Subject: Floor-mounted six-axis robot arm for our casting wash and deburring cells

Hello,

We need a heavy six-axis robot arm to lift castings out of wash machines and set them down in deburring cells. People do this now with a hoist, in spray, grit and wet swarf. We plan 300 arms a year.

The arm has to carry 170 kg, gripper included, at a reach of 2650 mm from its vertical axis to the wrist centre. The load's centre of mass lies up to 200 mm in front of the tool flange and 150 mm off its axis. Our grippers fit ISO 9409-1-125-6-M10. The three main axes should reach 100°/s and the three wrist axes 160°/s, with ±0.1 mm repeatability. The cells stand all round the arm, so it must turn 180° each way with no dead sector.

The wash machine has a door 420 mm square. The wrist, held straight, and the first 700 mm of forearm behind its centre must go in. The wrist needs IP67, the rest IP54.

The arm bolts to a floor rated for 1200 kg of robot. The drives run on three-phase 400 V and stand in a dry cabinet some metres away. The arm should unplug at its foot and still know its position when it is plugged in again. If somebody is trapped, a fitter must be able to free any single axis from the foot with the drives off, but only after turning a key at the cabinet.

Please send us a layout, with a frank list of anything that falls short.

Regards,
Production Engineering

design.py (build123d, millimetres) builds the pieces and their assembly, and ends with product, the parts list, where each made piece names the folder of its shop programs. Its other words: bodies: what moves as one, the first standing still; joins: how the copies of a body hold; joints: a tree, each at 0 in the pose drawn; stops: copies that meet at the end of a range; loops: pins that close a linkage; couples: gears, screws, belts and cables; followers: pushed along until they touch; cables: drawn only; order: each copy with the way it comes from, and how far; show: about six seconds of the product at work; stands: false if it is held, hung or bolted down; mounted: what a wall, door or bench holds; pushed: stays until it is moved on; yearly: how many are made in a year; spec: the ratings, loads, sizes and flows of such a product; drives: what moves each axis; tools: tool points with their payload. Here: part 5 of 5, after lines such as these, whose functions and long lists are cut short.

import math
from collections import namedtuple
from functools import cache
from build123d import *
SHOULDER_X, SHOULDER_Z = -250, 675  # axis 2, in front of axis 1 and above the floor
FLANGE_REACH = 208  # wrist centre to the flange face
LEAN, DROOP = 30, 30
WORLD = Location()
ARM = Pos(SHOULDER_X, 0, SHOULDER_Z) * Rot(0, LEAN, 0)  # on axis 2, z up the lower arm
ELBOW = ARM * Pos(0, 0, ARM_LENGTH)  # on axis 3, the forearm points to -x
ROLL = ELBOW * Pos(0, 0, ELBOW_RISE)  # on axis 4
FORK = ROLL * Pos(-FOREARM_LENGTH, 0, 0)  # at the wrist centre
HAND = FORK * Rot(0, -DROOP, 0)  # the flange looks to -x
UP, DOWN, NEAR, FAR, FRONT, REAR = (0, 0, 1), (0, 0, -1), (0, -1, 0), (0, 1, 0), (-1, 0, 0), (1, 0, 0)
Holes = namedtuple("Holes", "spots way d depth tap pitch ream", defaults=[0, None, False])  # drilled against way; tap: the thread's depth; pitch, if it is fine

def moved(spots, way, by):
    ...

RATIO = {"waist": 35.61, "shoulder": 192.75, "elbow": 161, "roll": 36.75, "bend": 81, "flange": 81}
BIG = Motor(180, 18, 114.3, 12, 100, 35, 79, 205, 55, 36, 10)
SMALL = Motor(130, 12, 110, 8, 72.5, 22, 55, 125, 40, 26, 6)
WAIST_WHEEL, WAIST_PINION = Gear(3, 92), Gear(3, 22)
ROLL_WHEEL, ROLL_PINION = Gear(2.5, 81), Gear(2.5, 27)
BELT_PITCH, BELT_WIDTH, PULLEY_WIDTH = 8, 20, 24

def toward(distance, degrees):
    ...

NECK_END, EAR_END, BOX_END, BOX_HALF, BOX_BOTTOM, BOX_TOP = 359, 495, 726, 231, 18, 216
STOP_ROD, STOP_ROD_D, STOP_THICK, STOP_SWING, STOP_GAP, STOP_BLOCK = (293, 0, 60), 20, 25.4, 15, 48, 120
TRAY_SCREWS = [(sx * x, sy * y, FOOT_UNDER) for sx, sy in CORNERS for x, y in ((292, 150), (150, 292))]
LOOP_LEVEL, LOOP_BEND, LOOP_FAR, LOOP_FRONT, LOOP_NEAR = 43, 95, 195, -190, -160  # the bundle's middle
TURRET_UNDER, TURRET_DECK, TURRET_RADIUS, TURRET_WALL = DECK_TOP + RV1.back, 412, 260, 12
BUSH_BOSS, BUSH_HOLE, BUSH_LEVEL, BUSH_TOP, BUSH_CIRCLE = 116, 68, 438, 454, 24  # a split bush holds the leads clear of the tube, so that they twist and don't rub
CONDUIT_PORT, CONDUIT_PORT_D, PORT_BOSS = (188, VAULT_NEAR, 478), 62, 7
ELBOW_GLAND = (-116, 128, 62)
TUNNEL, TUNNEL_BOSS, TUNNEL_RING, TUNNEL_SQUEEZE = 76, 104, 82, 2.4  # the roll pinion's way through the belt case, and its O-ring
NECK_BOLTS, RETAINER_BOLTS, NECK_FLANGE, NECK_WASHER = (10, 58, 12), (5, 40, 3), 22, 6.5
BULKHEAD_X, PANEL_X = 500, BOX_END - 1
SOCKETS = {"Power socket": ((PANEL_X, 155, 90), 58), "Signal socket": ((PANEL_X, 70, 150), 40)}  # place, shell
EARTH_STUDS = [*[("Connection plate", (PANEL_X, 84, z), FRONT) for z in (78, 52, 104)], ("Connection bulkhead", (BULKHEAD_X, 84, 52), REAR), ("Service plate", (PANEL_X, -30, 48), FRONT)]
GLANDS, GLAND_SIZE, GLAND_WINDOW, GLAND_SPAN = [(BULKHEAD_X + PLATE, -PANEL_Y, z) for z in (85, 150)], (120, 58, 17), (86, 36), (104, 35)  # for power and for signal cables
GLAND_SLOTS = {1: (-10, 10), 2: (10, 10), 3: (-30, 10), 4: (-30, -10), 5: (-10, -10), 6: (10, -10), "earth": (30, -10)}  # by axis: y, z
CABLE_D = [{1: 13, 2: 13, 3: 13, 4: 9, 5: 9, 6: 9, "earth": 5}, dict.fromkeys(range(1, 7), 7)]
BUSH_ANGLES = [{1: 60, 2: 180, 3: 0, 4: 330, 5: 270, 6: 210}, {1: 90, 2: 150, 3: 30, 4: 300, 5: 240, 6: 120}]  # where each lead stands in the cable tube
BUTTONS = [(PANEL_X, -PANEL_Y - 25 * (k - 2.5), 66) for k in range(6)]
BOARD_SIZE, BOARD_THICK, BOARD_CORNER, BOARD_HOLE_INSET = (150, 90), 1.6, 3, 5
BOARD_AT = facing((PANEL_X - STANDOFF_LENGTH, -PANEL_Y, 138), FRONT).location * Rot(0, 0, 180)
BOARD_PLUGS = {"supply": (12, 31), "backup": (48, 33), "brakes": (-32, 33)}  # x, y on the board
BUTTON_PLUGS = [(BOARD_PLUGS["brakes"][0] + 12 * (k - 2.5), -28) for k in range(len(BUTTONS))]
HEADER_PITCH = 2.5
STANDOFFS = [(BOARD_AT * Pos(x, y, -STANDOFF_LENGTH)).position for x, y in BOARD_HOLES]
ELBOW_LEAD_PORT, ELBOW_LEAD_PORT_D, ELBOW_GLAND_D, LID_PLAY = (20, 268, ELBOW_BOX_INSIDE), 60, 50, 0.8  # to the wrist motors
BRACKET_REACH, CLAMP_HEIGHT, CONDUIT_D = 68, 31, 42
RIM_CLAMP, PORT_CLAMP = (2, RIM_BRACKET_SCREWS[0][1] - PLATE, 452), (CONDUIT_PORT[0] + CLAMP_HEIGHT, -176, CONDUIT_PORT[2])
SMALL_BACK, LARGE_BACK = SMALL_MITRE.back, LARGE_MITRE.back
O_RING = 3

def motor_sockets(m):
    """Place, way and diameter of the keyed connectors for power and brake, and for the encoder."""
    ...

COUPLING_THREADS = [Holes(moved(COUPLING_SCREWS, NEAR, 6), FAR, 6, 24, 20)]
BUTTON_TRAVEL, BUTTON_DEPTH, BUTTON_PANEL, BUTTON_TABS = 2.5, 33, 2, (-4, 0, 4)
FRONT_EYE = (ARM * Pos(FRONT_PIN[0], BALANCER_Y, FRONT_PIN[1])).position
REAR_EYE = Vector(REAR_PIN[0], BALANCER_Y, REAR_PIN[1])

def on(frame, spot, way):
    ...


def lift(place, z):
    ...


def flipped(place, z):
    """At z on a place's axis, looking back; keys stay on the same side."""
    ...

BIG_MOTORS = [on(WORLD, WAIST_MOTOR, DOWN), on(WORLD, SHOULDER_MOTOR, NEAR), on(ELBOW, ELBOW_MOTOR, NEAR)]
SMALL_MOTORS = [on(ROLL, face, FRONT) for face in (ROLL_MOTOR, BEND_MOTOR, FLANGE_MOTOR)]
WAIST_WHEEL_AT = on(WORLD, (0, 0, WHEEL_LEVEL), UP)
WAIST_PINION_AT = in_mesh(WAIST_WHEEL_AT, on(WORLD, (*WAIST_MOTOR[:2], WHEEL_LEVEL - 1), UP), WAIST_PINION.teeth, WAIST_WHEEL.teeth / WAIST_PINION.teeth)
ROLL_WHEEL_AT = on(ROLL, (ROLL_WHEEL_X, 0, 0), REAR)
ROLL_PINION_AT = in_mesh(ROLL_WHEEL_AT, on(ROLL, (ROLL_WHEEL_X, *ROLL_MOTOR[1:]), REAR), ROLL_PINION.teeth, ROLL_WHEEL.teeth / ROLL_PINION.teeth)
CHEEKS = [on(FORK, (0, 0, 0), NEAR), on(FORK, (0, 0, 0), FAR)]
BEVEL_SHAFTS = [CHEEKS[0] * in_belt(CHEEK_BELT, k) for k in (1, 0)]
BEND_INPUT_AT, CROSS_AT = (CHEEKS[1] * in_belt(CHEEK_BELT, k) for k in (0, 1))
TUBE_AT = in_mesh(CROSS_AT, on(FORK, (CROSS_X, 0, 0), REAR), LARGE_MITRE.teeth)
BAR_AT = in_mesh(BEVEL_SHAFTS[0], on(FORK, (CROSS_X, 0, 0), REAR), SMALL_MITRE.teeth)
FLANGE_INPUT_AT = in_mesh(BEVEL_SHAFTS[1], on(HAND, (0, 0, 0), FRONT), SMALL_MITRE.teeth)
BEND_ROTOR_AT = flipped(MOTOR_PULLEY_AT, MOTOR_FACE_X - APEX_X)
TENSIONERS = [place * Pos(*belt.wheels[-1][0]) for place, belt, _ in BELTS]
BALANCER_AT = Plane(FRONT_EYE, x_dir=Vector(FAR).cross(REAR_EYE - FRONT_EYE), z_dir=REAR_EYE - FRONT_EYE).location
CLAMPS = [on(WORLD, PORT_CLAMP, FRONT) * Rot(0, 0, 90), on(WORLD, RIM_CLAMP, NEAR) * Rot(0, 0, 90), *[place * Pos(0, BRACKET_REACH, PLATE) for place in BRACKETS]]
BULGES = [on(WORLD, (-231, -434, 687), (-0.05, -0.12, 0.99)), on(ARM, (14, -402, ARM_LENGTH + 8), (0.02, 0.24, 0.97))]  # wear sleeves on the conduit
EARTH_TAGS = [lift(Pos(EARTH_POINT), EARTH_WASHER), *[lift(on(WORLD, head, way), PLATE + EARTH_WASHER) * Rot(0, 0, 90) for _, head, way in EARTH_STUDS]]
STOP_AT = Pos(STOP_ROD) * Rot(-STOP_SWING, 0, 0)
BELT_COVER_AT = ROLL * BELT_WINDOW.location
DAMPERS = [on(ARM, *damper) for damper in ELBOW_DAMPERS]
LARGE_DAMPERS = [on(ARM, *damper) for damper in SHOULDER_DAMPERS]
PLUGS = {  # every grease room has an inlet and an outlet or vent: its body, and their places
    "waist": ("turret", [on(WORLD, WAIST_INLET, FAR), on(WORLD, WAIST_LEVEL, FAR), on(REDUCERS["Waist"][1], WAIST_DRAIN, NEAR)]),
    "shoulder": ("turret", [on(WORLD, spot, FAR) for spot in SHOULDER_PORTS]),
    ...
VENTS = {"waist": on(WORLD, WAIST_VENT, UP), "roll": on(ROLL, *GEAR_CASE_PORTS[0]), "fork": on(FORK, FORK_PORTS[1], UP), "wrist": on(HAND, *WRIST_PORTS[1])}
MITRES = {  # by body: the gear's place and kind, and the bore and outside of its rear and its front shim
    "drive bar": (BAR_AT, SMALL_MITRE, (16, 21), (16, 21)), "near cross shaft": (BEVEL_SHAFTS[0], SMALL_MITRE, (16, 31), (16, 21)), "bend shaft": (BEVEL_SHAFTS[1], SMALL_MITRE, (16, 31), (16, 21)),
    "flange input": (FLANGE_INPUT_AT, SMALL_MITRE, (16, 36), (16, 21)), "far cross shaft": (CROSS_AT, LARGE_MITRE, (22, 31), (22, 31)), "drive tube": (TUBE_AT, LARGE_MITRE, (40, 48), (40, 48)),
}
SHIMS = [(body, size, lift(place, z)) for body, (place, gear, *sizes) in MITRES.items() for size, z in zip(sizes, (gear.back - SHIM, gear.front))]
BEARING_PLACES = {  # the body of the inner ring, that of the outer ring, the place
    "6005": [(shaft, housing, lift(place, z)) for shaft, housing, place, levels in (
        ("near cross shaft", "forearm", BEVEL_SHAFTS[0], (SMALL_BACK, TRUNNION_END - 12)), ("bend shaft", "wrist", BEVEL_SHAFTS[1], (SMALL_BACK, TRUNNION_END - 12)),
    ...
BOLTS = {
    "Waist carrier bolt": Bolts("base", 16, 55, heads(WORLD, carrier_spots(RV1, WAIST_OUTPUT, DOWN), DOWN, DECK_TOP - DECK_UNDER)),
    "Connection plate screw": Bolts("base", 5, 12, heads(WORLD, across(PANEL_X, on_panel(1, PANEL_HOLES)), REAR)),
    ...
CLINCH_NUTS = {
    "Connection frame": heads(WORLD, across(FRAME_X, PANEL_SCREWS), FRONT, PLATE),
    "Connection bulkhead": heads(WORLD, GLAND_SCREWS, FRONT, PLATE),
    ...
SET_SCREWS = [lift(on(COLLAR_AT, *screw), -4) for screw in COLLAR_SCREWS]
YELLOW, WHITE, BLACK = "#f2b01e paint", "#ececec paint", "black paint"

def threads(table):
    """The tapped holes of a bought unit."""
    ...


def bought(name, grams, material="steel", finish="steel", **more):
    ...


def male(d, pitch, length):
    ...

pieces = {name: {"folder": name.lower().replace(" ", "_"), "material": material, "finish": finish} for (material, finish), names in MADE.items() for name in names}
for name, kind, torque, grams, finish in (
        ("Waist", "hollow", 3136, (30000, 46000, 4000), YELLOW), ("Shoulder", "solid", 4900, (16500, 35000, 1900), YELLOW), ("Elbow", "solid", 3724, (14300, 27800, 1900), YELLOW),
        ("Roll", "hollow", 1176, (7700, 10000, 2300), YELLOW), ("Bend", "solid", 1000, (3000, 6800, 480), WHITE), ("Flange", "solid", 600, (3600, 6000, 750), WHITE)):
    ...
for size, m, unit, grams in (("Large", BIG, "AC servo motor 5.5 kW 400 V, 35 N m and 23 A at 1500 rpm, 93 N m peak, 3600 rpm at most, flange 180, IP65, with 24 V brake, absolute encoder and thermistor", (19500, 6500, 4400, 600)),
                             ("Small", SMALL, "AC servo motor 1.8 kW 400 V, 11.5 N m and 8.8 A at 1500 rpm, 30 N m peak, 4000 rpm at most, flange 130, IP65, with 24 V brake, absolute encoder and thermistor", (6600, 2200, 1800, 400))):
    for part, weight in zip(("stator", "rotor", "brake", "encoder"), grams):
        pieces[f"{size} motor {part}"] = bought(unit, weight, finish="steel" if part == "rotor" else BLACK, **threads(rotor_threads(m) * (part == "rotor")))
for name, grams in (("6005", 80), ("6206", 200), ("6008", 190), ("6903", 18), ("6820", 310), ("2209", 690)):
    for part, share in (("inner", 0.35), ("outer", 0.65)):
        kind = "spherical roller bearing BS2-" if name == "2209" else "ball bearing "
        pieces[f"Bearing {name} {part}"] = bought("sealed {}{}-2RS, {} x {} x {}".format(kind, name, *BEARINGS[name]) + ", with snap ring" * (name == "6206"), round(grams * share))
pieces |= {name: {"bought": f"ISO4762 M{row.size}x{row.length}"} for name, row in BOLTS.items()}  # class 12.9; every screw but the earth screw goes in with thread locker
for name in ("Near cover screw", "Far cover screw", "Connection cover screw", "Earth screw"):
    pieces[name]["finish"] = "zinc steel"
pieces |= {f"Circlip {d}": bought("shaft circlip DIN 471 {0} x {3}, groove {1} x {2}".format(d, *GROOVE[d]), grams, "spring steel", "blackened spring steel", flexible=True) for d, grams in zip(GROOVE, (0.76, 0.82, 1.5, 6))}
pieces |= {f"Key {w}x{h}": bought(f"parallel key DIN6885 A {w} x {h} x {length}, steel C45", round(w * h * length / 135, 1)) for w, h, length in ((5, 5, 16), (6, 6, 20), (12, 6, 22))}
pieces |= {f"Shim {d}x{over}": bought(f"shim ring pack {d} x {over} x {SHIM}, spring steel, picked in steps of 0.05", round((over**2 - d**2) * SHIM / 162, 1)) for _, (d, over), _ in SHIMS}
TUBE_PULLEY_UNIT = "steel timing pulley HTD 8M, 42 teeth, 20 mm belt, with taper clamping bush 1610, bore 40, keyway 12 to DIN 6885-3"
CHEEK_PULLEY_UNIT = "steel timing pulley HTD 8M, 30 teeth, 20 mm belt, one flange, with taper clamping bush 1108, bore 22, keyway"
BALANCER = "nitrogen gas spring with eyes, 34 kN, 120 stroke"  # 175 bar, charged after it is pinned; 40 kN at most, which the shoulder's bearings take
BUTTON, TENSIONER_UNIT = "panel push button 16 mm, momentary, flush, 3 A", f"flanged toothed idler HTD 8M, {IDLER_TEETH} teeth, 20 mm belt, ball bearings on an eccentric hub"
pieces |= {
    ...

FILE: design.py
    **{name: bought("large or penny washer ISO7093 M5, 15 x 1, zinc steel", 1.2) for name in ("Retainer washer", "Tray washer")},
    "Tensioner hub": bought(TENSIONER_UNIT, 120),
    "Tensioner roller": bought(TENSIONER_UNIT, 150, "aluminium", "aluminium"),
    "Earth tag": bought("ring terminal M6 for 6 mm2", 3.6, "copper", "tin"),
    "Dowel": {"bought": "ISO2338 8x80"},
    "Neck dowel": {"bought": "ISO2338 12x28"},
    "Neck washer": bought("one-piece self-aligning washer for M10, 21 x 6.5, hardened, captive on its bolt", 13),  # takes up the slant of the cast face
    "Drive tube seal": bought("rotary shaft seal 44 x 60 x 7, type A, FKM", 17, "rubber FKM", "black rubber"),
    "Cap seal": bought("rotary shaft seal 30 x 40 x 4, FKM", 5, "rubber FKM", "black rubber"),
    "Cross seal": bought("rotary shaft seal 30 x 42 x 7, type A, FKM", 9, "rubber FKM", "black rubber"),
    "Drive bar seal": bought("rotary shaft seal 20 x 28 x 4, FKM", 2.6, "rubber FKM", "black rubber"),
    "Tunnel O-ring": bought(f"O-ring {TUNNEL_RING} x {O_RING} FKM", 3.5, "rubber FKM", "black rubber"),
    "Tube seal": bought("rotary shaft seal 80 x 100 x 10, type A, FKM", 62, "rubber FKM", "black rubber"),
    "Trunnion seal": bought("rotary shaft seal 100 x 120 x 12, type AS, FKM", 90, "rubber FKM", "black rubber"),
    "Large end washer": bought("shaft end washer 10.5 x 44 x 3", 34),
    "Small end washer": bought("shaft end washer 6.4 x 30 x 2", 11),
    "Damper": bought("polyurethane buffer 40 x 20 with M8 stud", 45, "rubber", "black rubber", threads=male(8, 1.25, 10)),
    "Large damper": bought("polyurethane buffer 50 x 20 with M10 stud", 75, "rubber", "black rubber", threads=male(10, 1.5, 10)),
    "Grease plug": bought("screw plug DIN908 M10x1, steel, hexagon socket 5", 7, threads=male(10, 1, 8)),
    "Vent plug": bought("breather valve plug M10x1, opens at 0.2 bar, IP67, stainless steel", 10, "stainless steel 304", "stainless steel", threads=male(10, 1, 8)),
    "Balancer tube": bought(BALANCER, 12500, finish=BLACK),
    "Balancer rod": bought(BALANCER, 8500, finish=BLACK),
    "Boot": bought("split ribbed rod boot 50 x 84 x 220", 330, "rubber", "black rubber"),
    "Coupling": bought("backlash-free jaw coupling 55 x 54, 60 N m, clamping hubs with keyways, bores 17 and 22", 290, "aluminium", "aluminium", **threads(COUPLING_THREADS)),
    "Tube pulley": bought(TUBE_PULLEY_UNIT, 1130),
    "Tube pulley bush": bought(TUBE_PULLEY_UNIT, 230),
    "Motor pulley": bought("timing pulley HTD 8M, 28 teeth, 20 mm belt, one flange, bore 22, long hub, keyway", 700),
    "Cheek pulley": bought(CHEEK_PULLEY_UNIT, 580),
    "Cheek pulley bush": bought(CHEEK_PULLEY_UNIT, 115),
    "Pulley spacer": bought("steel spacer ring 22 x 31 x 7", 20),
    "Elbow belt": bought("timing belt round-tooth 8 mm, 20 wide, endless, 640 long, 80 teeth", 64, "rubber", "black rubber", flexible=True),
    "Cheek belt": bought("timing belt round-tooth 8 mm, 20 wide, endless, 824 long, 103 teeth", 80, "rubber", "black rubber", flexible=True),
    "Tube mitre gear": bought("hardened and ground zerol mitre gear, module 3, 30 teeth, bore 40, keyway 12 to DIN 6885-3", 620),
    "Cross mitre gear": bought("hardened and ground zerol mitre gear, module 3, 30 teeth, bore 22, keyway", 620),
    "Small mitre gear": bought("hardened and ground zerol mitre gear, module 2.5, 22 teeth, bore 16, hub 31, keyway", 200),
    "Bar mitre gear": bought("hardened and ground zerol mitre gear, module 2.5, 22 teeth, bore 16, hub 21, keyway", 170),
    "Conduit clamp": bought("hinged conduit holder for 42 mm, M6 brass insert", 45, "PA6", "black plastic", **threads([Holes([(0, 0, 0)], DOWN, 6, 8.5, 8.5)])),
}


def one(*names):
    """Copies by name: "Dowel" is Dowel-1, "Dowel-2" itself, and a kind of screw all of its copies."""
    return [copy for name in names for copy in ([name] if name.rpartition("-")[2].isdigit() else [f"{name}-{k + 1}" for k in range(len(BOLTS[name].places) if name in BOLTS else 1)])]


def motor(size, k, *parts):
    return [f"{size} motor {part}-{k}" for part in parts or ("stator", "brake", "encoder")]


def reducer(name):
    return [f"{name} reducer {part}" for part in ("case", "carrier", "input")]


def bearing(name, k):
    return [f"Bearing {name} inner-{k}", f"Bearing {name} outer-{k}"]


def each(name, places):
    return [f"{name}-{k + 1}" for k in range(len(places))]


def nuts_in(sheet):
    return [f"Clinch nut-{k}" for k, name in enumerate((name for name, places in CLINCH_NUTS.items() for _ in places), 1) if name == sheet]


def plugs_in(room):
    return [f"Grease plug-{k}" for k, name in enumerate((name for name, (_, places) in PLUGS.items() for _ in places), 1) if name == room]


def vent_in(room):
    return [f"Vent plug-{k}" for k, name in enumerate(VENTS, 1) if name == room]


def shims_on(body):
    """The rear one, then the front one."""
    return [f"Shim {size[0]}x{size[1]}-{sum(row[1] == size for row in SHIMS[:k])}" for k, (owner, size, _) in enumerate(SHIMS, 1) if owner == body]


def pulley(k):
    return [f"Cheek pulley-{k}", f"Cheek pulley bush-{k}"]


BOARD_POSTS, RETAINERS, NECK_WASHERS = each("Standoff", STANDOFFS), each("Retainer washer", BOLTS["Retainer screw"].places), each("Neck washer", BOLTS["Neck bolt"].places)
BUTTON_BODIES, BUTTON_CAPS, BUTTON_NUTS = (each(name, BUTTONS) for name in ("Release button body", "Release button", "Release button nut"))
WELDED = {  # the motors are sealed themselves: their boxes keep off spray and knocks, and drain and breathe at the rims
    "connection box": ["Connection cover", "Connection floor", "Connection bulkhead", "Connection frame"],
    "waist hood": ["Waist hood front", "Waist hood rear", "Waist hood top"],
    "shoulder box": ["Shoulder box front", "Shoulder box rear", "Shoulder box end"],
    "elbow box": ["Elbow box floor", "Elbow box front", "Elbow box rear", "Elbow box roof"],
    "wrist hood": ["Wrist hood", "Wrist hood end"],
}
bodies = {
    "base": one("Base", "Waist reducer carrier", "Cable tube", "Tube guard", "Cable tray", *each("Tray washer", TRAY_SCREWS), "Stop rod", *WELDED["connection box"], "Connection plate", "Service plate", "Panel gasket-1", "Panel gasket-2", "Power cable gland", "Signal cable gland",
                *nuts_in("Connection frame"), *nuts_in("Connection bulkhead"), *nuts_in("Connection plate"), "Power socket", "Signal socket", "Board", *BOARD_POSTS, *BUTTON_BODIES, *BUTTON_NUTS,
                *each("Earth stud", EARTH_STUDS), *each("Earth nut", EARTH_STUDS), *each("Earth washer", EARTH_TAGS), *each("Earth tag", EARTH_TAGS)),
    **{f"button {k}": [cap] for k, cap in enumerate(BUTTON_CAPS, 1)},
    "waist stop": one("Waist stop"),
    "turret": one("Turret", "Waist reducer case", "Waist O-ring", "Shoulder reducer carrier", "Tube seal", *motor("Large", 1), *motor("Large", 2), *WELDED["waist hood"], *WELDED["shoulder box"], "Rear pin",
                  "Pin washer", "Lead grommet", "Eye spacer-2", "Port grommet", "Cable bush", "Hand hole cover", "Port bracket", "Rim bracket", "Conduit clamp-1", "Conduit clamp-2"),
    "waist gear": one("Waist reducer input", "Waist wheel"),
    "waist rotor": one("Large motor rotor-1", "Waist pinion", "Large end washer"),
    "shoulder rotor": one("Large motor rotor-2", "Shoulder reducer input"),
    "lower arm": one("Lower arm", "Shoulder reducer case", "Shoulder O-ring", "Elbow reducer carrier", "Elbow cap", "Cap set screw", "Front pin", "Eye spacer-1", "Damper-1", "Damper-2", "Large damper-1", "Large damper-2",
                     "Clamp bracket-1", "Clamp bracket-2", "Conduit clamp-3", "Conduit clamp-4"),
    "balancer rod": one("Balancer rod", "Boot"),
    "balancer tube": one("Balancer tube"),
    "elbow": one("Elbow housing", "Elbow reducer case", "Elbow O-ring", "Roll reducer case", "Roll O-ring", "Gear case", "Belt case", "Motor plate", "Dowel-1", "Dowel-2", "Elbow belt", *motor("Large", 3),
                 *motor("Small", 1), *motor("Small", 2), *motor("Small", 3), *WELDED["elbow box"], "Elbow box lid", *WELDED["wrist hood"], "Clamp bracket-3", "Conduit clamp-5",
                 *nuts_in("Elbow box lid"), *nuts_in("Elbow box front"), "Conduit grommet", "Roof grommet", "Belt cover", "Tunnel O-ring", "Drive tube seal-2", "Tensioner hub-3"),
    "elbow rotor": one("Large motor rotor-3", "Elbow reducer input"),
    "roll gear": one("Roll reducer input", "Roll wheel", "Drive tube seal-1"),
    "roll rotor": one("Small motor rotor-1", "Roll pinion", "Small end washer-1"),
    "bend rotor": one("Small motor rotor-2", "Motor pulley", "Small end washer-2"),
    "forearm": one("Forearm tube", "Fork", "Roll reducer carrier", "Bend reducer case", "Bend O-ring", "Cartridge", "Trunnion-1", "Reducer cap", "Cap seal", "Trunnion seal", "Cross seal-1", "Cross seal-3", "Drive tube seal-3", "Cheek belt-1", "Cheek belt-2",
                   "Cover gasket-1", "Cover gasket-2", "Oval cover-1", "Oval cover-2", "Tensioner hub-1", "Tensioner hub-2", "Neck dowel-1", "Neck dowel-2", *NECK_WASHERS, *RETAINERS),
    **{f"tensioner {k}": [f"Tensioner roller-{k}"] for k in (1, 2, 3)},
    "drive tube": one("Drive tube", "Tube mitre gear", "Tube pulley", "Tube pulley bush", "Key 12x6-1", "Key 12x6-2", "Circlip 40", "Drive bar seal"),
    "far cross shaft": one("Cross shaft", "Cross mitre gear", *pulley(3), "Pulley spacer-3", "Key 6x6-3", "Key 6x6-4", "Circlip 22"),
    "bend input": one("Bend reducer input", *pulley(4), "Key 6x6-5"),
    "drive bar": one("Drive bar", "Bar mitre gear", "Key 5x5-1", "Key 5x5-5", "Circlip 16-1", "Circlip 17", "Coupling", "Small motor rotor-3"),
    "near cross shaft": one("Bevel shaft-1", "Small mitre gear-1", *pulley(1), "Pulley spacer-1", "Key 5x5-2", "Key 6x6-1", "Circlip 16-2"),
    "wrist": one("Wrist body", "Bend reducer carrier", "Trunnion-2", "Cross seal-2", "Bearing keeper", "Flange reducer case", "Flange O-ring", "Flange collar", *each("Collar set screw", SET_SCREWS)),
    "bend shaft": one("Bevel shaft-2", "Small mitre gear-2", *pulley(2), "Pulley spacer-2", "Key 5x5-3", "Key 6x6-2", "Circlip 16-3"),
    "flange input": one("Flange reducer input", "Small mitre gear-3", "Key 5x5-4", "Circlip 16-4"),
    "flange": one("Tool flange", "Flange reducer carrier"),
}
for name, row in BOLTS.items():
    bodies[row.body] += one(name)
for room, (body, _) in PLUGS.items():
    bodies[body] += plugs_in(room) + vent_in(room)
for body in MITRES:
    bodies[body] += shims_on(body)
for name, places in BEARING_PLACES.items():
    for k, (inner, outer, _) in enumerate(places, 1):
        bodies[inner].append(bearing(name, k)[0])
        bodies[outer].append(bearing(name, k)[1])

BEARING_SEATS = [  # bearing, its shaft, its housing
    ("6005", 1, "Bevel shaft-1", "Trunnion-1"), ("6005", 2, "Bevel shaft-1", "Trunnion-1"), ("6005", 3, "Bevel shaft-2", "Trunnion-2"), ("6005", 4, "Bevel shaft-2", "Trunnion-2"),
    ("6005", 5, "Cross shaft", "Cartridge"), ("6005", 6, "Cross shaft", "Cartridge"), ("6206", 1, "Flange reducer input", "Wrist body"),
    ("6005", 7, "Bend reducer input", "Reducer cap"), ("6903", 3, "Bend reducer input", "Wrist body"),
    ("6008", 1, "Drive tube", "Forearm tube"), ("6903", 1, "Drive bar", "Drive tube"), ("6903", 2, "Drive bar", "Drive tube"),
    ("6820", 1, "Waist wheel", "Turret"), ("6820", 2, "Trunnion-2", "Fork"), ("2209", 1, "Front pin", "Balancer tube"), ("2209", 2, "Rear pin", "Balancer rod"),
    ("6008", 2, "Drive tube", "Belt case"),
]
PRESSED = [
    ("Cable tube", "Waist reducer carrier"), ("Tube guard", "Cable tube"), ("Tube seal", "Turret"), ("Trunnion seal", "Fork"), ("Front pin", "Lower arm"), ("Elbow cap", "Lower arm"),
    ("Boot", "Balancer rod"), ("Dowel-1", "Gear case"), ("Dowel-2", "Gear case"), ("Neck dowel-1", "Fork"), ("Neck dowel-2", "Fork"), ("Stop rod", "Base"),
    ("Lead grommet", "Turret"), ("Port grommet", "Turret"), ("Cable bush", "Turret"), ("Drive tube seal-1", "Roll wheel"), ("Drive tube seal-2", "Belt case"), ("Cap seal", "Reducer cap"),
    ("Cross seal-1", "Trunnion-1"), ("Cross seal-2", "Trunnion-2"), ("Cross seal-3", "Cartridge"), ("Drive tube seal-3", "Forearm tube"), ("Drive bar seal", "Drive tube"),
    # Clinch fasteners hold by the sheet that flows into their undercut; drawn with a plain shank
    *[(f"Earth stud-{k}", row[0]) for k, row in enumerate(EARTH_STUDS, 1)], *[(post, "Service plate") for post in BOARD_POSTS], *[(nut, sheet) for sheet in CLINCH_NUTS for nut in nuts_in(sheet)],
    *[pair for name, k, *seats in BEARING_SEATS for pair in zip(bearing(name, k), seats)],
]
CLAMPED = [("Coupling", "Drive bar"), ("Coupling", "Small motor rotor-3"), ("Tube pulley bush", "Drive tube"),
           *[(pulley(k)[1], shaft) for k, shaft in enumerate(("Bevel shaft-1", "Bevel shaft-2", "Cross shaft", "Bend reducer input"), 1)]]
SEAMS = [("waist hood", 0, 1), ("waist hood", 0, 2), ("waist hood", 1, 2), ("shoulder box", 0, 1), ("shoulder box", 0, 2), ("shoulder box", 1, 2),
         ("elbow box", 0, 1), ("elbow box", 0, 2), ("elbow box", 3, 1), ("elbow box", 3, 2), ("wrist hood", 0, 1),
         *[("connection box", a, b) for a, b in ((0, 1), (0, 2), (0, 3), (1, 2), (1, 3))]]  # TIG
joins = [[*one(*pair), "press"] for pair in PRESSED] + [[*one(WELDED[box][a], WELDED[box][b]), "weld"] for box, a, b in SEAMS] + [[*one(*pair), "clamp"] for pair in CLAMPED]
# The machined joints of the greased cases (motor flanges, gear case, neck, trunnion, cartridge, reducer cap, carrier 5) and the two small covers are closed with flange sealant, which isn't drawn


def spot(frame, point=(0, 0, 0)):
    return [round(v, 4) for v in (frame * Pos(point)).position]


def way(frame, direction=UP):
    return [round(v, 6) for v in (frame * Pos(direction)).position - frame.position]


def hinge(name, parent, place, moves=None, **more):
    return {"name": name, "type": "hinge", "on": parent, "moves": moves or name, "at": spot(place), "axis": way(place), **more}


joints = [
    hinge("waist", "base", on(WORLD, (0, 0, TURRET_UNDER), UP), "turret", range=[-180, 180]),
    hinge("shoulder", "turret", on(ARM, (0, -40, 0), NEAR), "lower arm", range=[-60 + LEAN, 80 + LEAN]),
    hinge("elbow", "lower arm", on(ELBOW, (0, -160, 0), NEAR), range=[-95, 80]),
    hinge("roll", "elbow", on(ROLL, (-310, 0, 0), FRONT), "forearm", range=[-200, 200]),
    hinge("bend", "forearm", on(FORK, (0, 0, 0), NEAR), "wrist", range=[-125 - DROOP, 125 - DROOP]),
    hinge("flange", "wrist", on(HAND, (-160, 0, 0), FRONT), range=[-360, 360]),
    hinge("waist stop", "base", on(WORLD, STOP_ROD, REAR), range=[0, 2 * STOP_SWING]),
    *[{"name": f"button {k}", "type": "slide", "on": "base", "moves": f"button {k}", "at": list(place), "axis": list(FRONT), "range": [0, BUTTON_TRAVEL]} for k, place in enumerate(BUTTONS, 1)],
    hinge("balancer swing", "turret", on(WORLD, REAR_EYE, FAR), "balancer rod"),
    {"name": "balancer stroke", "type": "slide", "on": "balancer rod", "moves": "balancer tube", "at": spot(BALANCER_AT, (0, 0, 280)), "axis": way(BALANCER_AT)},
    hinge("waist gear", "turret", WAIST_WHEEL_AT), hinge("waist rotor", "turret", lift(WAIST_PINION_AT, 150)),
    hinge("shoulder rotor", "turret", BIG_MOTORS[1]), hinge("elbow rotor", "elbow", BIG_MOTORS[2]),
    hinge("roll gear", "elbow", ROLL_WHEEL_AT), hinge("roll rotor", "elbow", lift(ROLL_PINION_AT, 130)),
    hinge("bend input", "forearm", lift(BEND_INPUT_AT, 110)), hinge("far cross shaft", "forearm", lift(CROSS_AT, 106)),
    hinge("drive tube", "forearm", lift(TUBE_AT, LARGE_BACK + 7)), hinge("bend rotor", "elbow", flipped(BEND_ROTOR_AT, 0)),
    hinge("flange input", "wrist", lift(FLANGE_INPUT_AT, 52)), hinge("bend shaft", "wrist", lift(BEVEL_SHAFTS[1], 92)),
    hinge("near cross shaft", "forearm", lift(BEVEL_SHAFTS[0], 92)), hinge("drive bar", "forearm", lift(BAR_AT, SMALL_BACK + 3)),
    *[hinge(f"tensioner {k}", body, lift(place, PULLEY_WIDTH / 2)) for k, (body, place) in enumerate(zip(("forearm", "forearm", "elbow"), TENSIONERS), 1)],
]


def couple(follows, drive, ratio, follower, driver, **more):
    return {"follows": follows, "drive": drive, **({"ratio": ratio} if ratio else {}), "between": one(follower, driver), **more}


couples = [
    couple("waist gear", "waist", -RATIO["waist"], "Waist reducer input", "Waist reducer carrier", unit=True),
    couple("waist rotor", "waist gear", -WAIST_WHEEL.teeth / WAIST_PINION.teeth, "Waist pinion", "Waist wheel"),
    couple("shoulder rotor", "shoulder", -RATIO["shoulder"], "Shoulder reducer input", "Shoulder reducer case", unit=True),
    couple("elbow rotor", "elbow", -RATIO["elbow"], "Elbow reducer input", "Elbow reducer carrier", unit=True),
    couple("roll gear", "roll", RATIO["roll"], "Roll reducer input", "Roll reducer carrier", unit=True),
    couple("roll rotor", "roll gear", -ROLL_WHEEL.teeth / ROLL_PINION.teeth, "Roll pinion", "Roll wheel"),
    couple("bend input", "bend", -RATIO["bend"], "Bend reducer input", "Bend reducer carrier", unit=True),
    couple("far cross shaft", "bend input", None, "Cheek pulley-3", "Cheek pulley-4", belt="Cheek belt-2"),
    couple("tensioner 2", "bend input", None, "Tensioner roller-2", "Cheek pulley-4", belt="Cheek belt-2"),
    couple("drive tube", "far cross shaft", -1, "Tube mitre gear", "Cross mitre gear"),
    couple("bend rotor", "drive tube", None, "Motor pulley", "Tube pulley", belt="Elbow belt-1"),
    couple("tensioner 3", "drive tube", None, "Tensioner roller-3", "Tube pulley", belt="Elbow belt-1"),
    couple("flange input", "flange", RATIO["flange"], "Flange reducer input", "Flange reducer carrier", unit=True),
    couple("bend shaft", "flange input", -1, "Small mitre gear-2", "Small mitre gear-3"),
    couple("near cross shaft", "bend shaft", None, "Cheek pulley-1", "Cheek pulley-2", belt="Cheek belt-1"),
    couple("tensioner 1", "bend shaft", None, "Tensioner roller-1", "Cheek pulley-2", belt="Cheek belt-1"),
    couple("drive bar", "near cross shaft", -1, "Bar mitre gear", "Small mitre gear-1"),
]
# Motor torque x ratio x 0.8 to 0.87, or the reducer's rating if that is less. The elbow's driver is limited to 8000 N m, which spares reducer 4. The top speeds lie in the motors' intermittent field.
drives = [{"joint": joint, "by": motor(size, k, "stator", "rotor"), "rated": rated, "peak": peak, "speed": speed, "brake": True, **({"with": other} if other else {})} for joint, size, k, rated, peak, speed, other in (
    ("waist", "Large", 1, 3136, 7800, 120, None), ("shoulder", "Large", 2, 4900, 12250, 110, None), ("elbow", "Large", 3, 3724, 8000, 120, None),
    ("roll", "Small", 1, 1010, 2640, 205, None), ("bend", "Small", 2, 1000, 2500, 180, "roll"), ("flange", "Small", 3, 600, 1500, 215, "roll"))]


def put(names, frame=None, direction=UP, travel=150, then=None, **more):
    """One step of the order. then: a second move, on the way out."""
    names = [names] if isinstance(names, str) else names
    step = {"put": names if names[0].startswith("@") else one(*names), **more}
    if then:
        return step | {"path": [[v * travel for v in way(frame, direction)], way(frame, then)]}
    return step | ({"from": way(frame, direction), "travel": travel} if frame else {})


def screw_in(name, which=slice(None), travel=None, then=None):
    """Screws that come from the same side go in together."""
    row, steps = BOLTS[name], {}
    for copy, place in list(zip(one(name), row.places))[which]:
        steps.setdefault(tuple(round(v, 3) for v in way(place)), (place, []))[1].append(copy)
    return [put(names, place, UP, travel or row.length + 10) for place, names in steps.values()]


def group(name, *steps):
    return {"group": name, "steps": [s for step in steps for s in (step if isinstance(step, list) else [step])]}


def geared(body, key, gear, clip):
    """A mitre gear between its shims."""
    place, (rear, front) = MITRES[body][0], shims_on(body)
    return [put(rear, place, DOWN, 60), put(key, place, REAR, 6, (0, 0, -60)), put(gear, place, DOWN, 60), put(front, place, DOWN, 20), put(clip, place, DOWN, 20)]


def bushed(place, key, parts):
    """A pulley, drawn tight on its shaft by its taper bush."""
    return [put(key, place, REAR, 6, (0, 0, 60)), put(parts, place, UP, 60)]


def cartridge(name, housing, seal, shaft, first, hub):
    """A shaft on two bearings, with its seal and its mitre gear."""
    place = MITRES[name][0]
    return group(name, put(housing), put(seal, place, DOWN, 40), put(bearing("6005", first), place, DOWN, 40), put(shaft, place, UP, 160), put(bearing("6005", first + 1), place, UP, 60), geared(name, *hub))


def sealed(name):
    return [put(reducer(name)), put(f"{name} O-ring", in_place="opened")]


def welded(name, frame, *ways):
    return group(name, put(WELDED[name][0]), [put(part, frame, direction, 60) for part, direction in zip(WELDED[name][1:], ways)])


def plugged_up(room):
    """The waist is filled with grease up to its level plug, the other rooms by measure to four fifths: the air that is left takes up what the grease swells when warm."""
    return [*[put(plug, place, UP, 20) for plug, place in zip(plugs_in(room), PLUGS[room][1])], *[put(vent, VENTS[room], UP, 20) for vent in vent_in(room)]]


def belted(k, pulleys):
    """A cheek's pulleys, its belt, and its idler, which goes in slack."""
    return [*[step for shaft, *parts in pulleys for step in bushed(shaft, *parts)], put(f"Cheek belt-{k}", CHEEKS[k - 1], UP, 60),
            put([f"Tensioner hub-{k}", f"Tensioner roller-{k}"], CHEEKS[k - 1], NEAR, 10, (0, 0, 60)), *screw_in("Tensioner screw", slice(k - 1, k))]


def clinched(sheet, *more):
    return group(sheet.lower(), put(sheet), [put(nut, place, UP, 20) for nut, place in zip(nuts_in(sheet), CLINCH_NUTS[sheet])], *more)


def earthed(sheet):
    """A sheet's studs, each with its washer, tag and nut."""
    return [step for k, (name, _, way) in enumerate(EARTH_STUDS, 1) if name == sheet for step in (
        put(f"Earth stud-{k}", WORLD, tuple(-Vector(way)), 30), *[put(name, WORLD, way, 30) for name in (f"Earth washer-{k + 1}", f"Earth tag-{k + 1}", f"Earth nut-{k}")])]


def clamp(k, bracket, screw, which):
    return group(f"clamp {k}", put(bracket), put(f"Conduit clamp-{k}", CLAMPS[k - 1], UP, 40), screw_in(screw, slice(which, which + 1)))


whole = lambda size, k: motor(size, k, "stator", "rotor", "brake", "encoder")
order = [
    group("waist reducer", sealed("Waist"), put("Waist wheel", WORLD, UP, 100), screw_in("Waist wheel screw"), put(bearing("6820", 1), WORLD, UP, 60),
          put("Cable tube", WORLD, DOWN, 230), put("Tube guard", WORLD, DOWN, 50)),
    group("turret", put("Turret"), put("Tube seal", WORLD, DOWN, 200), put("@waist reducer", WORLD, DOWN, 260), screw_in("Waist case bolt"), plugged_up("waist")),
    # Base and turret are bolted together on a turnover stand, so that the driver reaches the carrier's bolts from above; the harness is drawn in and looped before the tray closes the drum
    group("waist", put("Base"), put("Waist stop", STOP_AT, UP, 280), put("Stop rod", WORLD, REAR, 90), put("Earth washer-1", WORLD, UP, 20), put("Earth tag-1", WORLD, UP, 20), screw_in("Earth screw"),
          put("@turret", WORLD, UP, 100), screw_in("Waist carrier bolt"), put("Cable tray", WORLD, DOWN, 60), put(each("Tray washer", TRAY_SCREWS), WORLD, DOWN, 20), screw_in("Tray screw")),
    put("@waist"),
    put("Cable bush", path=[[0, 0, 20], [25, -38, 0], [0, 0, 120]]), put("Hand hole cover", WORLD, UP, 30), *screw_in("Hand hole screw"),
    group("waist motor", put(whole("Large", 1)), put("Waist pinion", WORLD, DOWN, 100), put("Large end washer", WORLD, DOWN, 20), screw_in("Waist pinion screw")),
    put("@waist motor", WORLD, UP, 600), *screw_in("Waist motor bolt"),
    put("Lead grommet", WORLD, FAR, 32, (0, 0, 400)), put("Port grommet", WORLD, NEAR, 60),
    welded("waist hood", WORLD, (1, -1, 0), UP), put("@waist hood", WORLD, UP, 500), *screw_in("Waist hood screw"),
    group("shoulder reducer", sealed("Shoulder")),
    group("lower arm", put("Lower arm"), put("@shoulder reducer", ARM, FAR, 200), screw_in("Shoulder case bolt"),
          [put(f"{name}-{k + 1}", places[k], UP, 20) for name, places in (("Damper", DAMPERS), ("Large damper", LARGE_DAMPERS)) for k in (0, 1)]),
    put("@lower arm", WORLD, NEAR, 400), *screw_in("Shoulder carrier bolt"),
    put(whole("Large", 2), WORLD, FAR, 300), *screw_in("Shoulder motor bolt"), *plugged_up("shoulder"),
    welded("shoulder box", WORLD, REAR, FAR), put("@shoulder box", WORLD, FAR, 300), *screw_in("Shoulder box screw"),
    group("flange reducer", sealed("Flange"), put("Bearing keeper", HAND, REAR, 100), put(bearing("6206", 1), HAND, REAR, 60), geared("flange input", "Key 5x5-4", "Small mitre gear-3", "Circlip 16-4")),
    group("wrist", put("Wrist body"), put("@flange reducer", HAND, FRONT, 160), screw_in("Flange case bolt"), put("Flange collar", HAND, FRONT, 60), put("Tool flange", HAND, FRONT, 40), screw_in("Flange bolt"),
          [put(name, place, UP, 30) for name, place in zip(each("Collar set screw", SET_SCREWS), SET_SCREWS)], plugged_up("wrist")),
    cartridge("near cross shaft", "Trunnion-1", "Cross seal-1", "Bevel shaft-1", 1, ("Key 5x5-2", "Small mitre gear-1", "Circlip 16-2")),
    cartridge("bend shaft", "Trunnion-2", "Cross seal-2", "Bevel shaft-2", 3, ("Key 5x5-3", "Small mitre gear-2", "Circlip 16-3")),
    cartridge("far cross shaft", "Cartridge", "Cross seal-3", "Cross shaft", 5, ("Key 6x6-3", "Cross mitre gear", "Circlip 22")),
    group("bend reducer", sealed("Bend"), put(bearing("6903", 3), FORK, NEAR, 30)),
    group("reducer cap", put("Reducer cap"), put("Cap seal", FORK, NEAR, 30), plugged_up("bend")),
    group("fork", put("Fork"), put(["Neck dowel-1", "Neck dowel-2"], FORK, REAR, 40)),
    *[group(f"neck bolt {k}", put(bolt), put(washer, FORK, FRONT, 60)) for k, (bolt, washer) in enumerate(zip(one("Neck bolt"), NECK_WASHERS), 1)],

    group("forearm", put("Forearm tube"), put("Drive tube seal-3", FORK, FRONT, 60), put(bearing("6008", 1), FORK, FRONT, 60), put(RETAINERS, FORK, FRONT, 20), screw_in("Retainer screw"),
          put("Drive tube", FORK, REAR, 700), geared("drive tube", "Key 12x6-1", "Tube mitre gear", "Circlip 40"), put("Drive bar seal", FORK, FRONT, 40),
          put(bearing("6903", 1), FORK, FRONT, 40), put("Drive bar", FORK, REAR, 820), put(bearing("6903", 2), FORK, REAR, 60), put("Circlip 17", FORK, REAR, 40), geared("drive bar", "Key 5x5-1", "Bar mitre gear", "Circlip 16-1"),
          put("@fork", FORK, FRONT, 150), [put(f"@neck bolt {k + 1}", FORK, REAR, 700) for k in range(NECK_BOLTS[2])], put("Trunnion seal", FORK, NEAR, 80), put("@wrist", FORK, FRONT, 260),
          put("@bend reducer", FORK, FAR, 120), screw_in("Bend carrier bolt"), put("@reducer cap", FORK, FAR, 80), screw_in("Bend case bolt"), put(bearing("6005", 7), FORK, FAR, 60),
          put("@bend shaft", FORK, NEAR, 160), screw_in("Wrist trunnion screw"), put(bearing("6820", 2), FORK, NEAR, 60),
          put("@near cross shaft", FORK, NEAR, 160), screw_in("Cross trunnion screw"), put("@far cross shaft", FORK, FAR, 140), screw_in("Cartridge screw"),
          put(["Pulley spacer-1", "Pulley spacer-2"], FORK, NEAR, 60), belted(1, [(BEVEL_SHAFTS[0], "Key 6x6-1", pulley(1)), (BEVEL_SHAFTS[1], "Key 6x6-2", pulley(2))]),
          put("Pulley spacer-3", FORK, FAR, 60), belted(2, [(CROSS_AT, "Key 6x6-4", pulley(3)), (BEND_INPUT_AT, "Key 6x6-5", pulley(4))]),
          [put(f"{name}-{k}", FORK, side, 60) for k, side in ((1, NEAR), (2, FAR)) for name in ("Cover gasket", "Oval cover")], screw_in("Near cover screw"), screw_in("Far cover screw"), plugged_up("fork")),
    group("elbow reducer", sealed("Elbow")), group("roll reducer", sealed("Roll")),
    group("roll motor", put(whole("Small", 1)), put("Roll pinion", ROLL, FRONT, 100), put("Small end washer-1", ROLL, FRONT, 20), screw_in("Roll pinion screw")),
    group("bend motor", put(whole("Small", 2)), put("Motor pulley", ROLL, FRONT, 80), put("Small end washer-2", ROLL, FRONT, 20), screw_in("Pulley screw")),
    group("roll wheel", put("Roll wheel"), put("Drive tube seal-1", ROLL, REAR, 30)),
    group("belt case", put("Belt case"), put("Drive tube seal-2", ROLL, REAR, 80)),
    group("coupling", put("Coupling"), screw_in("Coupling screw", travel=30)),
    group("elbow", put("Elbow housing"), put("@elbow reducer", ELBOW, NEAR, 150), screw_in("Elbow case bolt"), put("@roll reducer", ROLL, FRONT, 120), screw_in("Roll case bolt"),
          put("Gear case", ROLL, REAR, 36, (0, 300, 0)), screw_in("Gear case screw"), put("@forearm", ROLL, FRONT, 250), screw_in("Roll carrier bolt"),
          put("@roll wheel", ROLL, REAR, 110, (0, 450, 0)), screw_in("Roll wheel screw"), put("@belt case", ROLL, REAR, 84, (0, 450, 0)), put(["Dowel-1", "Dowel-2"], ROLL, REAR, 100), screw_in("Belt case screw"),
          put(bearing("6008", 2), ROLL, REAR, 400), bushed(TUBE_AT, "Key 12x6-2", ["Tube pulley", "Tube pulley bush"]), put("Key 5x5-5", BAR_AT, REAR, 20), put("@coupling", ROLL, REAR, 320),
          put(["Tensioner hub-3", "Tensioner roller-3"], ROLL, REAR, 60), screw_in("Idler screw"), put("Elbow belt", in_place="wound"), put("Tunnel O-ring", ROLL, REAR, 20),
          put("Motor plate", ROLL, REAR, 340), screw_in("Motor plate bolt"), put("@roll motor", ROLL, REAR, 400), put("@bend motor", ROLL, REAR, 400), put("Belt cover", BELT_COVER_AT, UP, 30), screw_in("Belt cover screw"),
          put(whole("Small", 3), ROLL, REAR, 300), screw_in("Wrist motor bolt"), put(whole("Large", 3), ELBOW, FAR, 450), screw_in("Elbow motor bolt"), plugged_up("roll"), plugged_up("elbow")),
    put("@elbow", ELBOW, FAR, 400), *screw_in("Elbow carrier bolt"), put("Elbow cap", ARM, NEAR, 140), put("Cap set screw", ARM, NEAR, 140),
    group("balancer", put(["Balancer tube", "Balancer rod"]), put("Boot", in_place="opened"), [put(bearing("2209", k), WORLD, NEAR, 80) for k in (1, 2)], put(["Eye spacer-1", "Eye spacer-2"], WORLD, FAR, 40)),
    put("@balancer", WORLD, (1, 0, 0.1), 900), put("Front pin", WORLD, NEAR, 200), put("Rear pin", WORLD, NEAR, 200), put("Pin washer", WORLD, FAR, 200), *screw_in("Rear pin screw", travel=200),
    welded("elbow box", ELBOW, UP, UP, UP), put("@elbow box", ELBOW, FAR, 360), *screw_in("Elbow box screw"),
    put(nuts_in("Elbow box front"), ELBOW, REAR, 4, (0, 300, 0)), *screw_in("Cable tie screw"), put("Conduit grommet", ELBOW, FRONT, 30), put("Roof grommet", ELBOW, UP, 30),
    clinched("Elbow box lid"), put("@elbow box lid", ELBOW, FAR, 60), *screw_in("Elbow lid screw"),
    welded("wrist hood", ROLL, REAR), put("@wrist hood", ROLL, REAR, 320), *screw_in("Wrist hood screw"),
    clamp(1, "Port bracket", "Turret clamp screw", 0), clamp(2, "Rim bracket", "Turret clamp screw", 1), clamp(3, "Clamp bracket-1", "Arm clamp screw", 0),
    clamp(4, "Clamp bracket-2", "Arm clamp screw", 1), clamp(5, "Clamp bracket-3", "Elbow clamp screw", 0),
    *[put(f"@clamp {k}", WORLD, NEAR, 300) for k in (1, 2, 3, 4, 5)], *screw_in("Turret bracket screw"), *screw_in("Arm bracket screw"), *screw_in("Elbow bracket screw"),
    clinched("Connection bulkhead", earthed("Connection bulkhead")[0]), clinched("Connection frame"),
    group("connection box", put("Connection cover"), put("@connection bulkhead", WORLD, DOWN, 220), put("@connection frame", WORLD, DOWN, 220), put("Connection floor", WORLD, DOWN, 60)),
    put("@connection box", WORLD, REAR, 450), *screw_in("Connection cover screw"), *earthed("Connection bulkhead")[1:],
    clinched("Connection plate", earthed("Connection plate"), put(["Power socket", "Signal socket"], WORLD, REAR, 60), screw_in("Socket screw")),
    put("Panel gasket-1", WORLD, REAR, 20), put("@connection plate", WORLD, REAR, 100), *screw_in("Connection plate screw"),
    put(["Power cable gland", "Signal cable gland"], WORLD, REAR, 260), *screw_in("Gland screw", travel=260),
    group("service plate", put("Service plate"), earthed("Service plate"), put(BOARD_POSTS, WORLD, REAR, 30), [put([body, cap], WORLD, REAR, 50) for body, cap in zip(BUTTON_BODIES, BUTTON_CAPS)], put(BUTTON_NUTS, WORLD, FRONT, 50),
          put("Board", WORLD, FRONT, 50), screw_in("Board screw")),
    put("Panel gasket-2", WORLD, REAR, 20), put("@service plate", WORLD, REAR, 100), *screw_in("Service plate screw"),
]


def lead(d, finish, corners):
    """A cable along corners (body, frame, point) or (body, frame, point, radius); the first kind is rounded to six times d or a little more, where its neighbours allow."""
    points = [Vector(spot(frame, point)) for _, frame, point, *_ in corners]
    legs = [b - a for a, b in zip(points, points[1:])]
    room = [leg.length * (1 if k in (0, len(legs) - 1) else 0.5) for k, leg in enumerate(legs)]
    rows = [(corners[0][0], points[0], legs[0])]
    for k, (a, b) in enumerate(zip(legs, legs[1:])):
        half, a, b, body, p = math.radians(a.get_angle(b)) / 2, a.normalized(), b.normalized(), corners[k + 1][0], points[k + 1]
        run = corners[k + 1][3] * math.tan(half) if corners[k + 1][3:] else min(room[k], room[k + 1], 6 * d * max(math.tan(half), 0.5))
        rows += [(body, p - a * run, a), (body, p + (b - a).normalized() * run * math.tan(half / 2), a + b), (body, p + b * run, b)] if half > 0.01 else [(body, p, a)]
    apart = [row for last, row in zip(rows, rows[1:]) if min((row[1] - last[1]).length, (row[1] - points[-1]).length) > d / 2]
    return strung(d, finish, [rows[0], *apart, (corners[-1][0], points[-1], legs[-1])])


def strung(d, finish, rows):
    return {"d": d, "finish": finish, "through": [[body, [round(v, 1) for v in point], [round(v, 3) for v in Vector(along).normalized()]] for body, point, along in rows]}


def at_body(body, frame, *points):
    return [(body, frame, point) for point in points]


def plugged(body, m, place, which, reach):
    """The last corner of a lead, and its end in the motor's socket."""
    mouth, out, _ = motor_sockets(m)[which]
    return at_body(body, place, Vector(mouth) + Vector(out) * reach, mouth)


def socket_back(which, u=0, v=0, reach=0):
    """Behind the power (0) or the signal socket (1)."""
    return Vector(list(SOCKETS.values())[which][0]) + Vector(-22 - reach, u, v)


def out_of_box(which, slot, pin):
    """From a socket's pin across the box in an S, which is the lead's slack, and through its slot in the gland."""
    (_, y, z), (u, v) = GLANDS[which], GLAND_SLOTS[slot]
    turn = socket_back(which, *pin, 100 + u)
    return at_body("base", WORLD, socket_back(which, *pin), turn, (turn.X, y + u, z + v), (BULKHEAD_X - 45, y + u, z + v))


def risen(axis, which, level):
    """From the base's power or signal socket past the stop's well, round the loop on the tray, and up through the cable tube and the bush."""
    (u, v), (x, y) = GLAND_SLOTS[axis], toward(BUSH_CIRCLE, BUSH_ANGLES[which][axis])
    pin, z = toward(17 - 7 * which, math.degrees(math.atan2(1.7 * v, u + 10))), GLANDS[which][2] + v
    near, front, far, low = LOOP_NEAR - x, LOOP_FRONT - x, LOOP_FAR + x, LOOP_LEVEL + y  # each lead keeps its place in the bundle
    fan = at_body("base", WORLD, (400, GLANDS[which][1] + u, z), (20, near, low))
    loop = [("base", WORLD, (*corner, low), LOOP_BEND + x) for corner in ((front, near), (front, far), (x, far))] + [("base", WORLD, (x, y, low), LOOP_BEND - y)]
    return out_of_box(which, axis, pin) + fan + loop + at_body("turret", WORLD, (x, y, 2 * BUSH_TOP - level), (x, y, level))


POWER, ENCODER, EARTH = "orange rubber", "green rubber", "green-yellow rubber"
LOOM = [  # in the conduit: axis, power (0) or encoder (1), place in the conduit
    (3, 0, (0, 0)), *[(*row, toward(11.5, 51.4 * k)) for k, row in enumerate(((3, 1), (4, 0), (4, 1), (5, 0), (5, 1), (6, 0), (6, 1)))]]


def motor_lead(axis, which, corners):
    return lead(CABLE_D[which][axis], (POWER, ENCODER)[which], corners)


def elbow_lead(axis, which, u, v):
    """From the conduit's end in the elbow box to one of motors 3 to 6."""
    (x, y, z), (port_x, port_y, port_z) = ELBOW_GLAND, ELBOW_LEAD_PORT
    start = at_body("elbow", ELBOW, (x - 16, y + u, z + v), (x + 30, y + u, z + v))
    if axis == 3:
        return start + at_body("elbow", ELBOW, (x + 30, 280 - 24 * which, z + v)) + plugged("elbow", BIG, BIG_MOTORS[2], which, 61 - 24 * which)
    port = (port_x + v, port_y + u)
    return start + at_body("elbow", ELBOW, (x + 30, port[1], z + v - 20), (*port, z + v - 20), (*port, port_z + 20)) + plugged("elbow", SMALL, SMALL_MOTORS[axis - 4], which, (58, 42, 180)[axis - 4])


def board_lead(d, start, plug, reach):
    """From a button on the service plate to a plug on the board."""
    start, plug = Vector(start), (BOARD_AT * Pos(*plug, BOARD_THICK)).position
    return lead(d, "grey rubber", at_body("base", WORLD, start, *[(start.X - reach, p.Y, p.Z) for p in (start, plug)], plug))


def looped_lead(d, start, plug, x):
    """From a socket to a plug on the board, round under the box's roof, so that the service plate can be laid aside."""
    plug, high = (BOARD_AT * Pos(*plug, BOARD_THICK)).position, BOX_TOP - 16
    loop = [(x, start.Y, start.Z), (x, 10, high), (x - 100, 10, high), (x - 100, -205, high), (x, -205, high), (x, plug.Y, plug.Z)]
    return lead(d, "grey rubber", at_body("base", WORLD, start, *loop, plug))


def at_tag(k, reach=60):
    """The last corner of an earth lead, and its end in the tag."""
    return at_body("base", EARTH_TAGS[k], (0, reach, 3.5), (0, 20, 3.5))


def clamped(body, place, side=1):
    return [(body, spot(place, (0, side * run, CLAMP_HEIGHT)), way(place, (0, side, 0))) for run in (-15, 15)]


def passing(body, frame, point, along):
    return [(body, spot(frame, point), way(frame, along))]


CONDUIT = [
    *passing("turret", WORLD, moved([CONDUIT_PORT], FAR, 14)[0], NEAR), *passing("turret", WORLD, (CONDUIT_PORT[0], *PORT_CLAMP[1:]), NEAR),
    *passing("turret", WORLD, (154, -264, 465), (-0.69, -0.7, -0.18)), *passing("turret", WORLD, (66, -300, 453), (-1, 0, -0.05)), *passing("turret", CLAMPS[1], (0, 0, CLAMP_HEIGHT), FAR),
    *passing("turret", WORLD, (-150, -366, 507), (-0.66, -0.5, 0.56)), *passing("turret", BULGES[0], (0, 0, 0), UP),
    *clamped("lower arm", CLAMPS[2], -1), *passing("lower arm", ARM, (-10, -416, 660), (0, -0.03, 1)), *clamped("lower arm", CLAMPS[3]), *passing("lower arm", BULGES[1], (0, 0, 0), UP),
    *passing("elbow", ELBOW, (-52, -318, 182), (-0.55, 0.6, 0.58)), *passing("elbow", ELBOW, (-139, -228, 246), (-0.72, 0.67, 0.17)), *passing("elbow", CLAMPS[4], (0, 0, CLAMP_HEIGHT), NEAR),
    *passing("elbow", ELBOW, (-296, -182, 156), (-0.52, 0.03, -0.85)), *passing("elbow", ELBOW, (-319, -146, 68), (-0.1, 0.62, -0.78)), *passing("elbow", ELBOW, (-322, -30, 26), (0, 1, 0)),
    *passing("elbow", ELBOW, (-292, 84, 31), (0.62, 0.78, 0.08)), *passing("elbow", ELBOW, (-200, 126, 52), (1, 0.08, 0.24)), *passing("elbow", ELBOW, moved([ELBOW_GLAND], REAR, 4)[0], REAR),
]

# Supply. The six drivers with their breakers, the contactors and the dual-channel stop circuit stand in the controller's cabinet; the stop button there cuts the drives and drops the brakes.
#   400 V three-phase from drivers 1 to 3, 23 A rated and 62 A peak each (1.5 N m/A): power socket, 13 mm cables (4 x 4 + 2 x 0.75 mm2), motors 1 to 3.
#   400 V three-phase from drivers 4 to 6, 8.8 A rated and 23 A peak each (1.3 N m/A): power socket, 9 mm cables (4 x 1.5 + 2 x 0.5 mm2), motors 4 to 6.
#   24 V for the brakes, 1 A each on axes 1 to 3 and 0.6 A on 4 to 6: a relay in the cabinet switches each plus lead, the minus leads are common; through the pair in each motor cable.
#   24 V, 5 A from the signal socket to the board and its fuse, live only while the cabinet's release key is turned. Each button on the service plate then feeds one brake through
#     a diode and the brake lead; the diodes keep the cabinet's outputs off the board.
#   The release key also parts each motor from its driver, in the cabinet, and shorts its windings, which slows a freed axis. A sign printed on the service plate has the arm slung first.
#   5 V, 0.2 A for each encoder from its driver, the serial pair, the thermistor that trips the driver, and the backup pair: signal socket, 7 mm cables (4 x 2 x 0.25 mm2).
#   3.6 V, 30 uA for each encoder's turn count, from the board's two lithium cells, which are changed one at a time: the backup lead joins the six backup pairs behind the signal socket.
#   Protective earth: 6 mm2 from the power socket to a stud on its plate and to the screw in the base, from that plate to the box and to the service plate, and one core of each motor cable.
cables = [
    *[motor_lead(1, which, risen(1, which, 498) + at_body("turret", WORLD, (x, -66, 482), (x, y, 482), (x, y, top)) + plugged("turret", BIG, BIG_MOTORS[0], which, 54 - 20 * which))
      for which, x, y, top in ((0, 135, 88, 764), (1, 123, 84, 744))],
    motor_lead(2, 0, risen(2, 0, 498) + at_body("turret", WORLD, (SHOULDER_X, 4, 490), (SHOULDER_X, 368, 520)) + plugged("turret", BIG, BIG_MOTORS[1], 0, 54)),
    motor_lead(2, 1, risen(2, 1, 480) + at_body("turret", WORLD, (-200, 14, 470), (-150, 160, 545), (-146, 356, 735)) + plugged("turret", BIG, BIG_MOTORS[1], 1, 42)),
    # The leads of motors 3 to 6 run on unbroken inside the conduit; they are drawn up to its two ends
    *[motor_lead(axis, which, risen(axis, which, 500 + v) + at_body("turret", WORLD, *[Vector(CONDUIT_PORT) + Vector(u, y, v) for y in (110, 10)])) for axis, which, (u, v) in LOOM],
    strung(CONDUIT_D, "black plastic", CONDUIT),
    *[strung(66, "black plastic", passing(body, place, (0, 0, -14), UP) + passing(body, place, (0, 0, 14), UP)) for body, place in zip(("turret", "lower arm"), BULGES)],
    strung(48, "black plastic", passing("elbow", ELBOW, (-322, -52, 28), (0, 1, -0.15)) + passing("elbow", ELBOW, (-322, -30, 26), FAR)),
    *[motor_lead(axis, which, elbow_lead(axis, which, u, v)) for axis, which, (u, v) in LOOM],
    *[lead(CABLE_D[0]["earth"], EARTH, corners) for corners in (
        out_of_box(0, "earth", (23, 0)) + at_body("base", EARTH_TAGS[0], (0, 66, 40)) + at_tag(0, 66),
        at_body("base", WORLD, socket_back(0, 14, -21), socket_back(0, 14, -21, 28), (675, 140, 44), (675, 24, 78)) + at_tag(1),
        at_tag(2)[::-1] + at_body("base", WORLD, (640, 24, 52), (640, 190, 52), (560, 190, 52), (560, 24, 52)) + at_tag(4),
        at_tag(3)[::-1] + at_body("base", WORLD, (684, 24, 104), (684, -8, 36), (540, -8, 36), (540, -90, 48)) + at_tag(5))],
    looped_lead(6, socket_back(1, 0, 2), BOARD_PLUGS["supply"], 664), looped_lead(5, socket_back(1, 0, -3), BOARD_PLUGS["backup"], 672), looped_lead(8, socket_back(0), BOARD_PLUGS["brakes"], 654),
    *[board_lead(1.6, Vector(button) + Vector(-BUTTON_DEPTH, tab, 0), (x + side * HEADER_PITCH / 2, y), 16) for button, (x, y) in zip(BUTTONS, BUTTON_PLUGS) for tab, side in zip(BUTTON_TABS, (1, -1))],
]

product = {
    "name": "Six-axis handling robot, 170 kg, 2650 mm",
    "yearly": 300,
    "pieces": pieces,
    "bodies": bodies,
    "joins": joins,
    "joints": joints,
    "stops": [{"joint": "waist stop", "at": at, "between": one("Waist stop", "Base")} for at in (0, 2 * STOP_SWING)],
    "followers": [{"joint": "waist stop", "between": one("Waist stop", "Turret"), "pushed": True}],
    "loops": [{"between": ["balancer tube", "lower arm"], "at": list(FRONT_EYE), "axis": list(FAR)}],
    "couples": couples,
    "drives": drives,
    "tools": [{"on": "Tool flange-1", "at": spot(HAND, (-FLANGE_REACH, 0, 0)), "payload_kg": 170}],
    "cables": cables,
    "order": order,
    "show": [
        {"move": {"waist": -70, "shoulder": 65, "elbow": 25, "bend": 0}, "seconds": 1.6},
        {"move": {"flange": 180}, "seconds": 0.9},
        {"move": {"waist": 0, "shoulder": 25, "elbow": -10, "roll": 90, "bend": 40}, "seconds": 1.2},
        {"move": {"waist": 115, "shoulder": 60, "elbow": 20, "roll": 0, "bend": 10, "flange": -90}, "seconds": 1.6},
        {"move": {"waist": 0, "shoulder": 0, "elbow": 0, "bend": 0, "flange": 0}, "seconds": 1.5},
    ],
    "stands": False,
    "mounted": ["Base-1"],
    "spec": {"grams": 1050000, "volts": 400, "ip": 54, "mates": [["Tool flange-1", "PCD 125"]]},
}
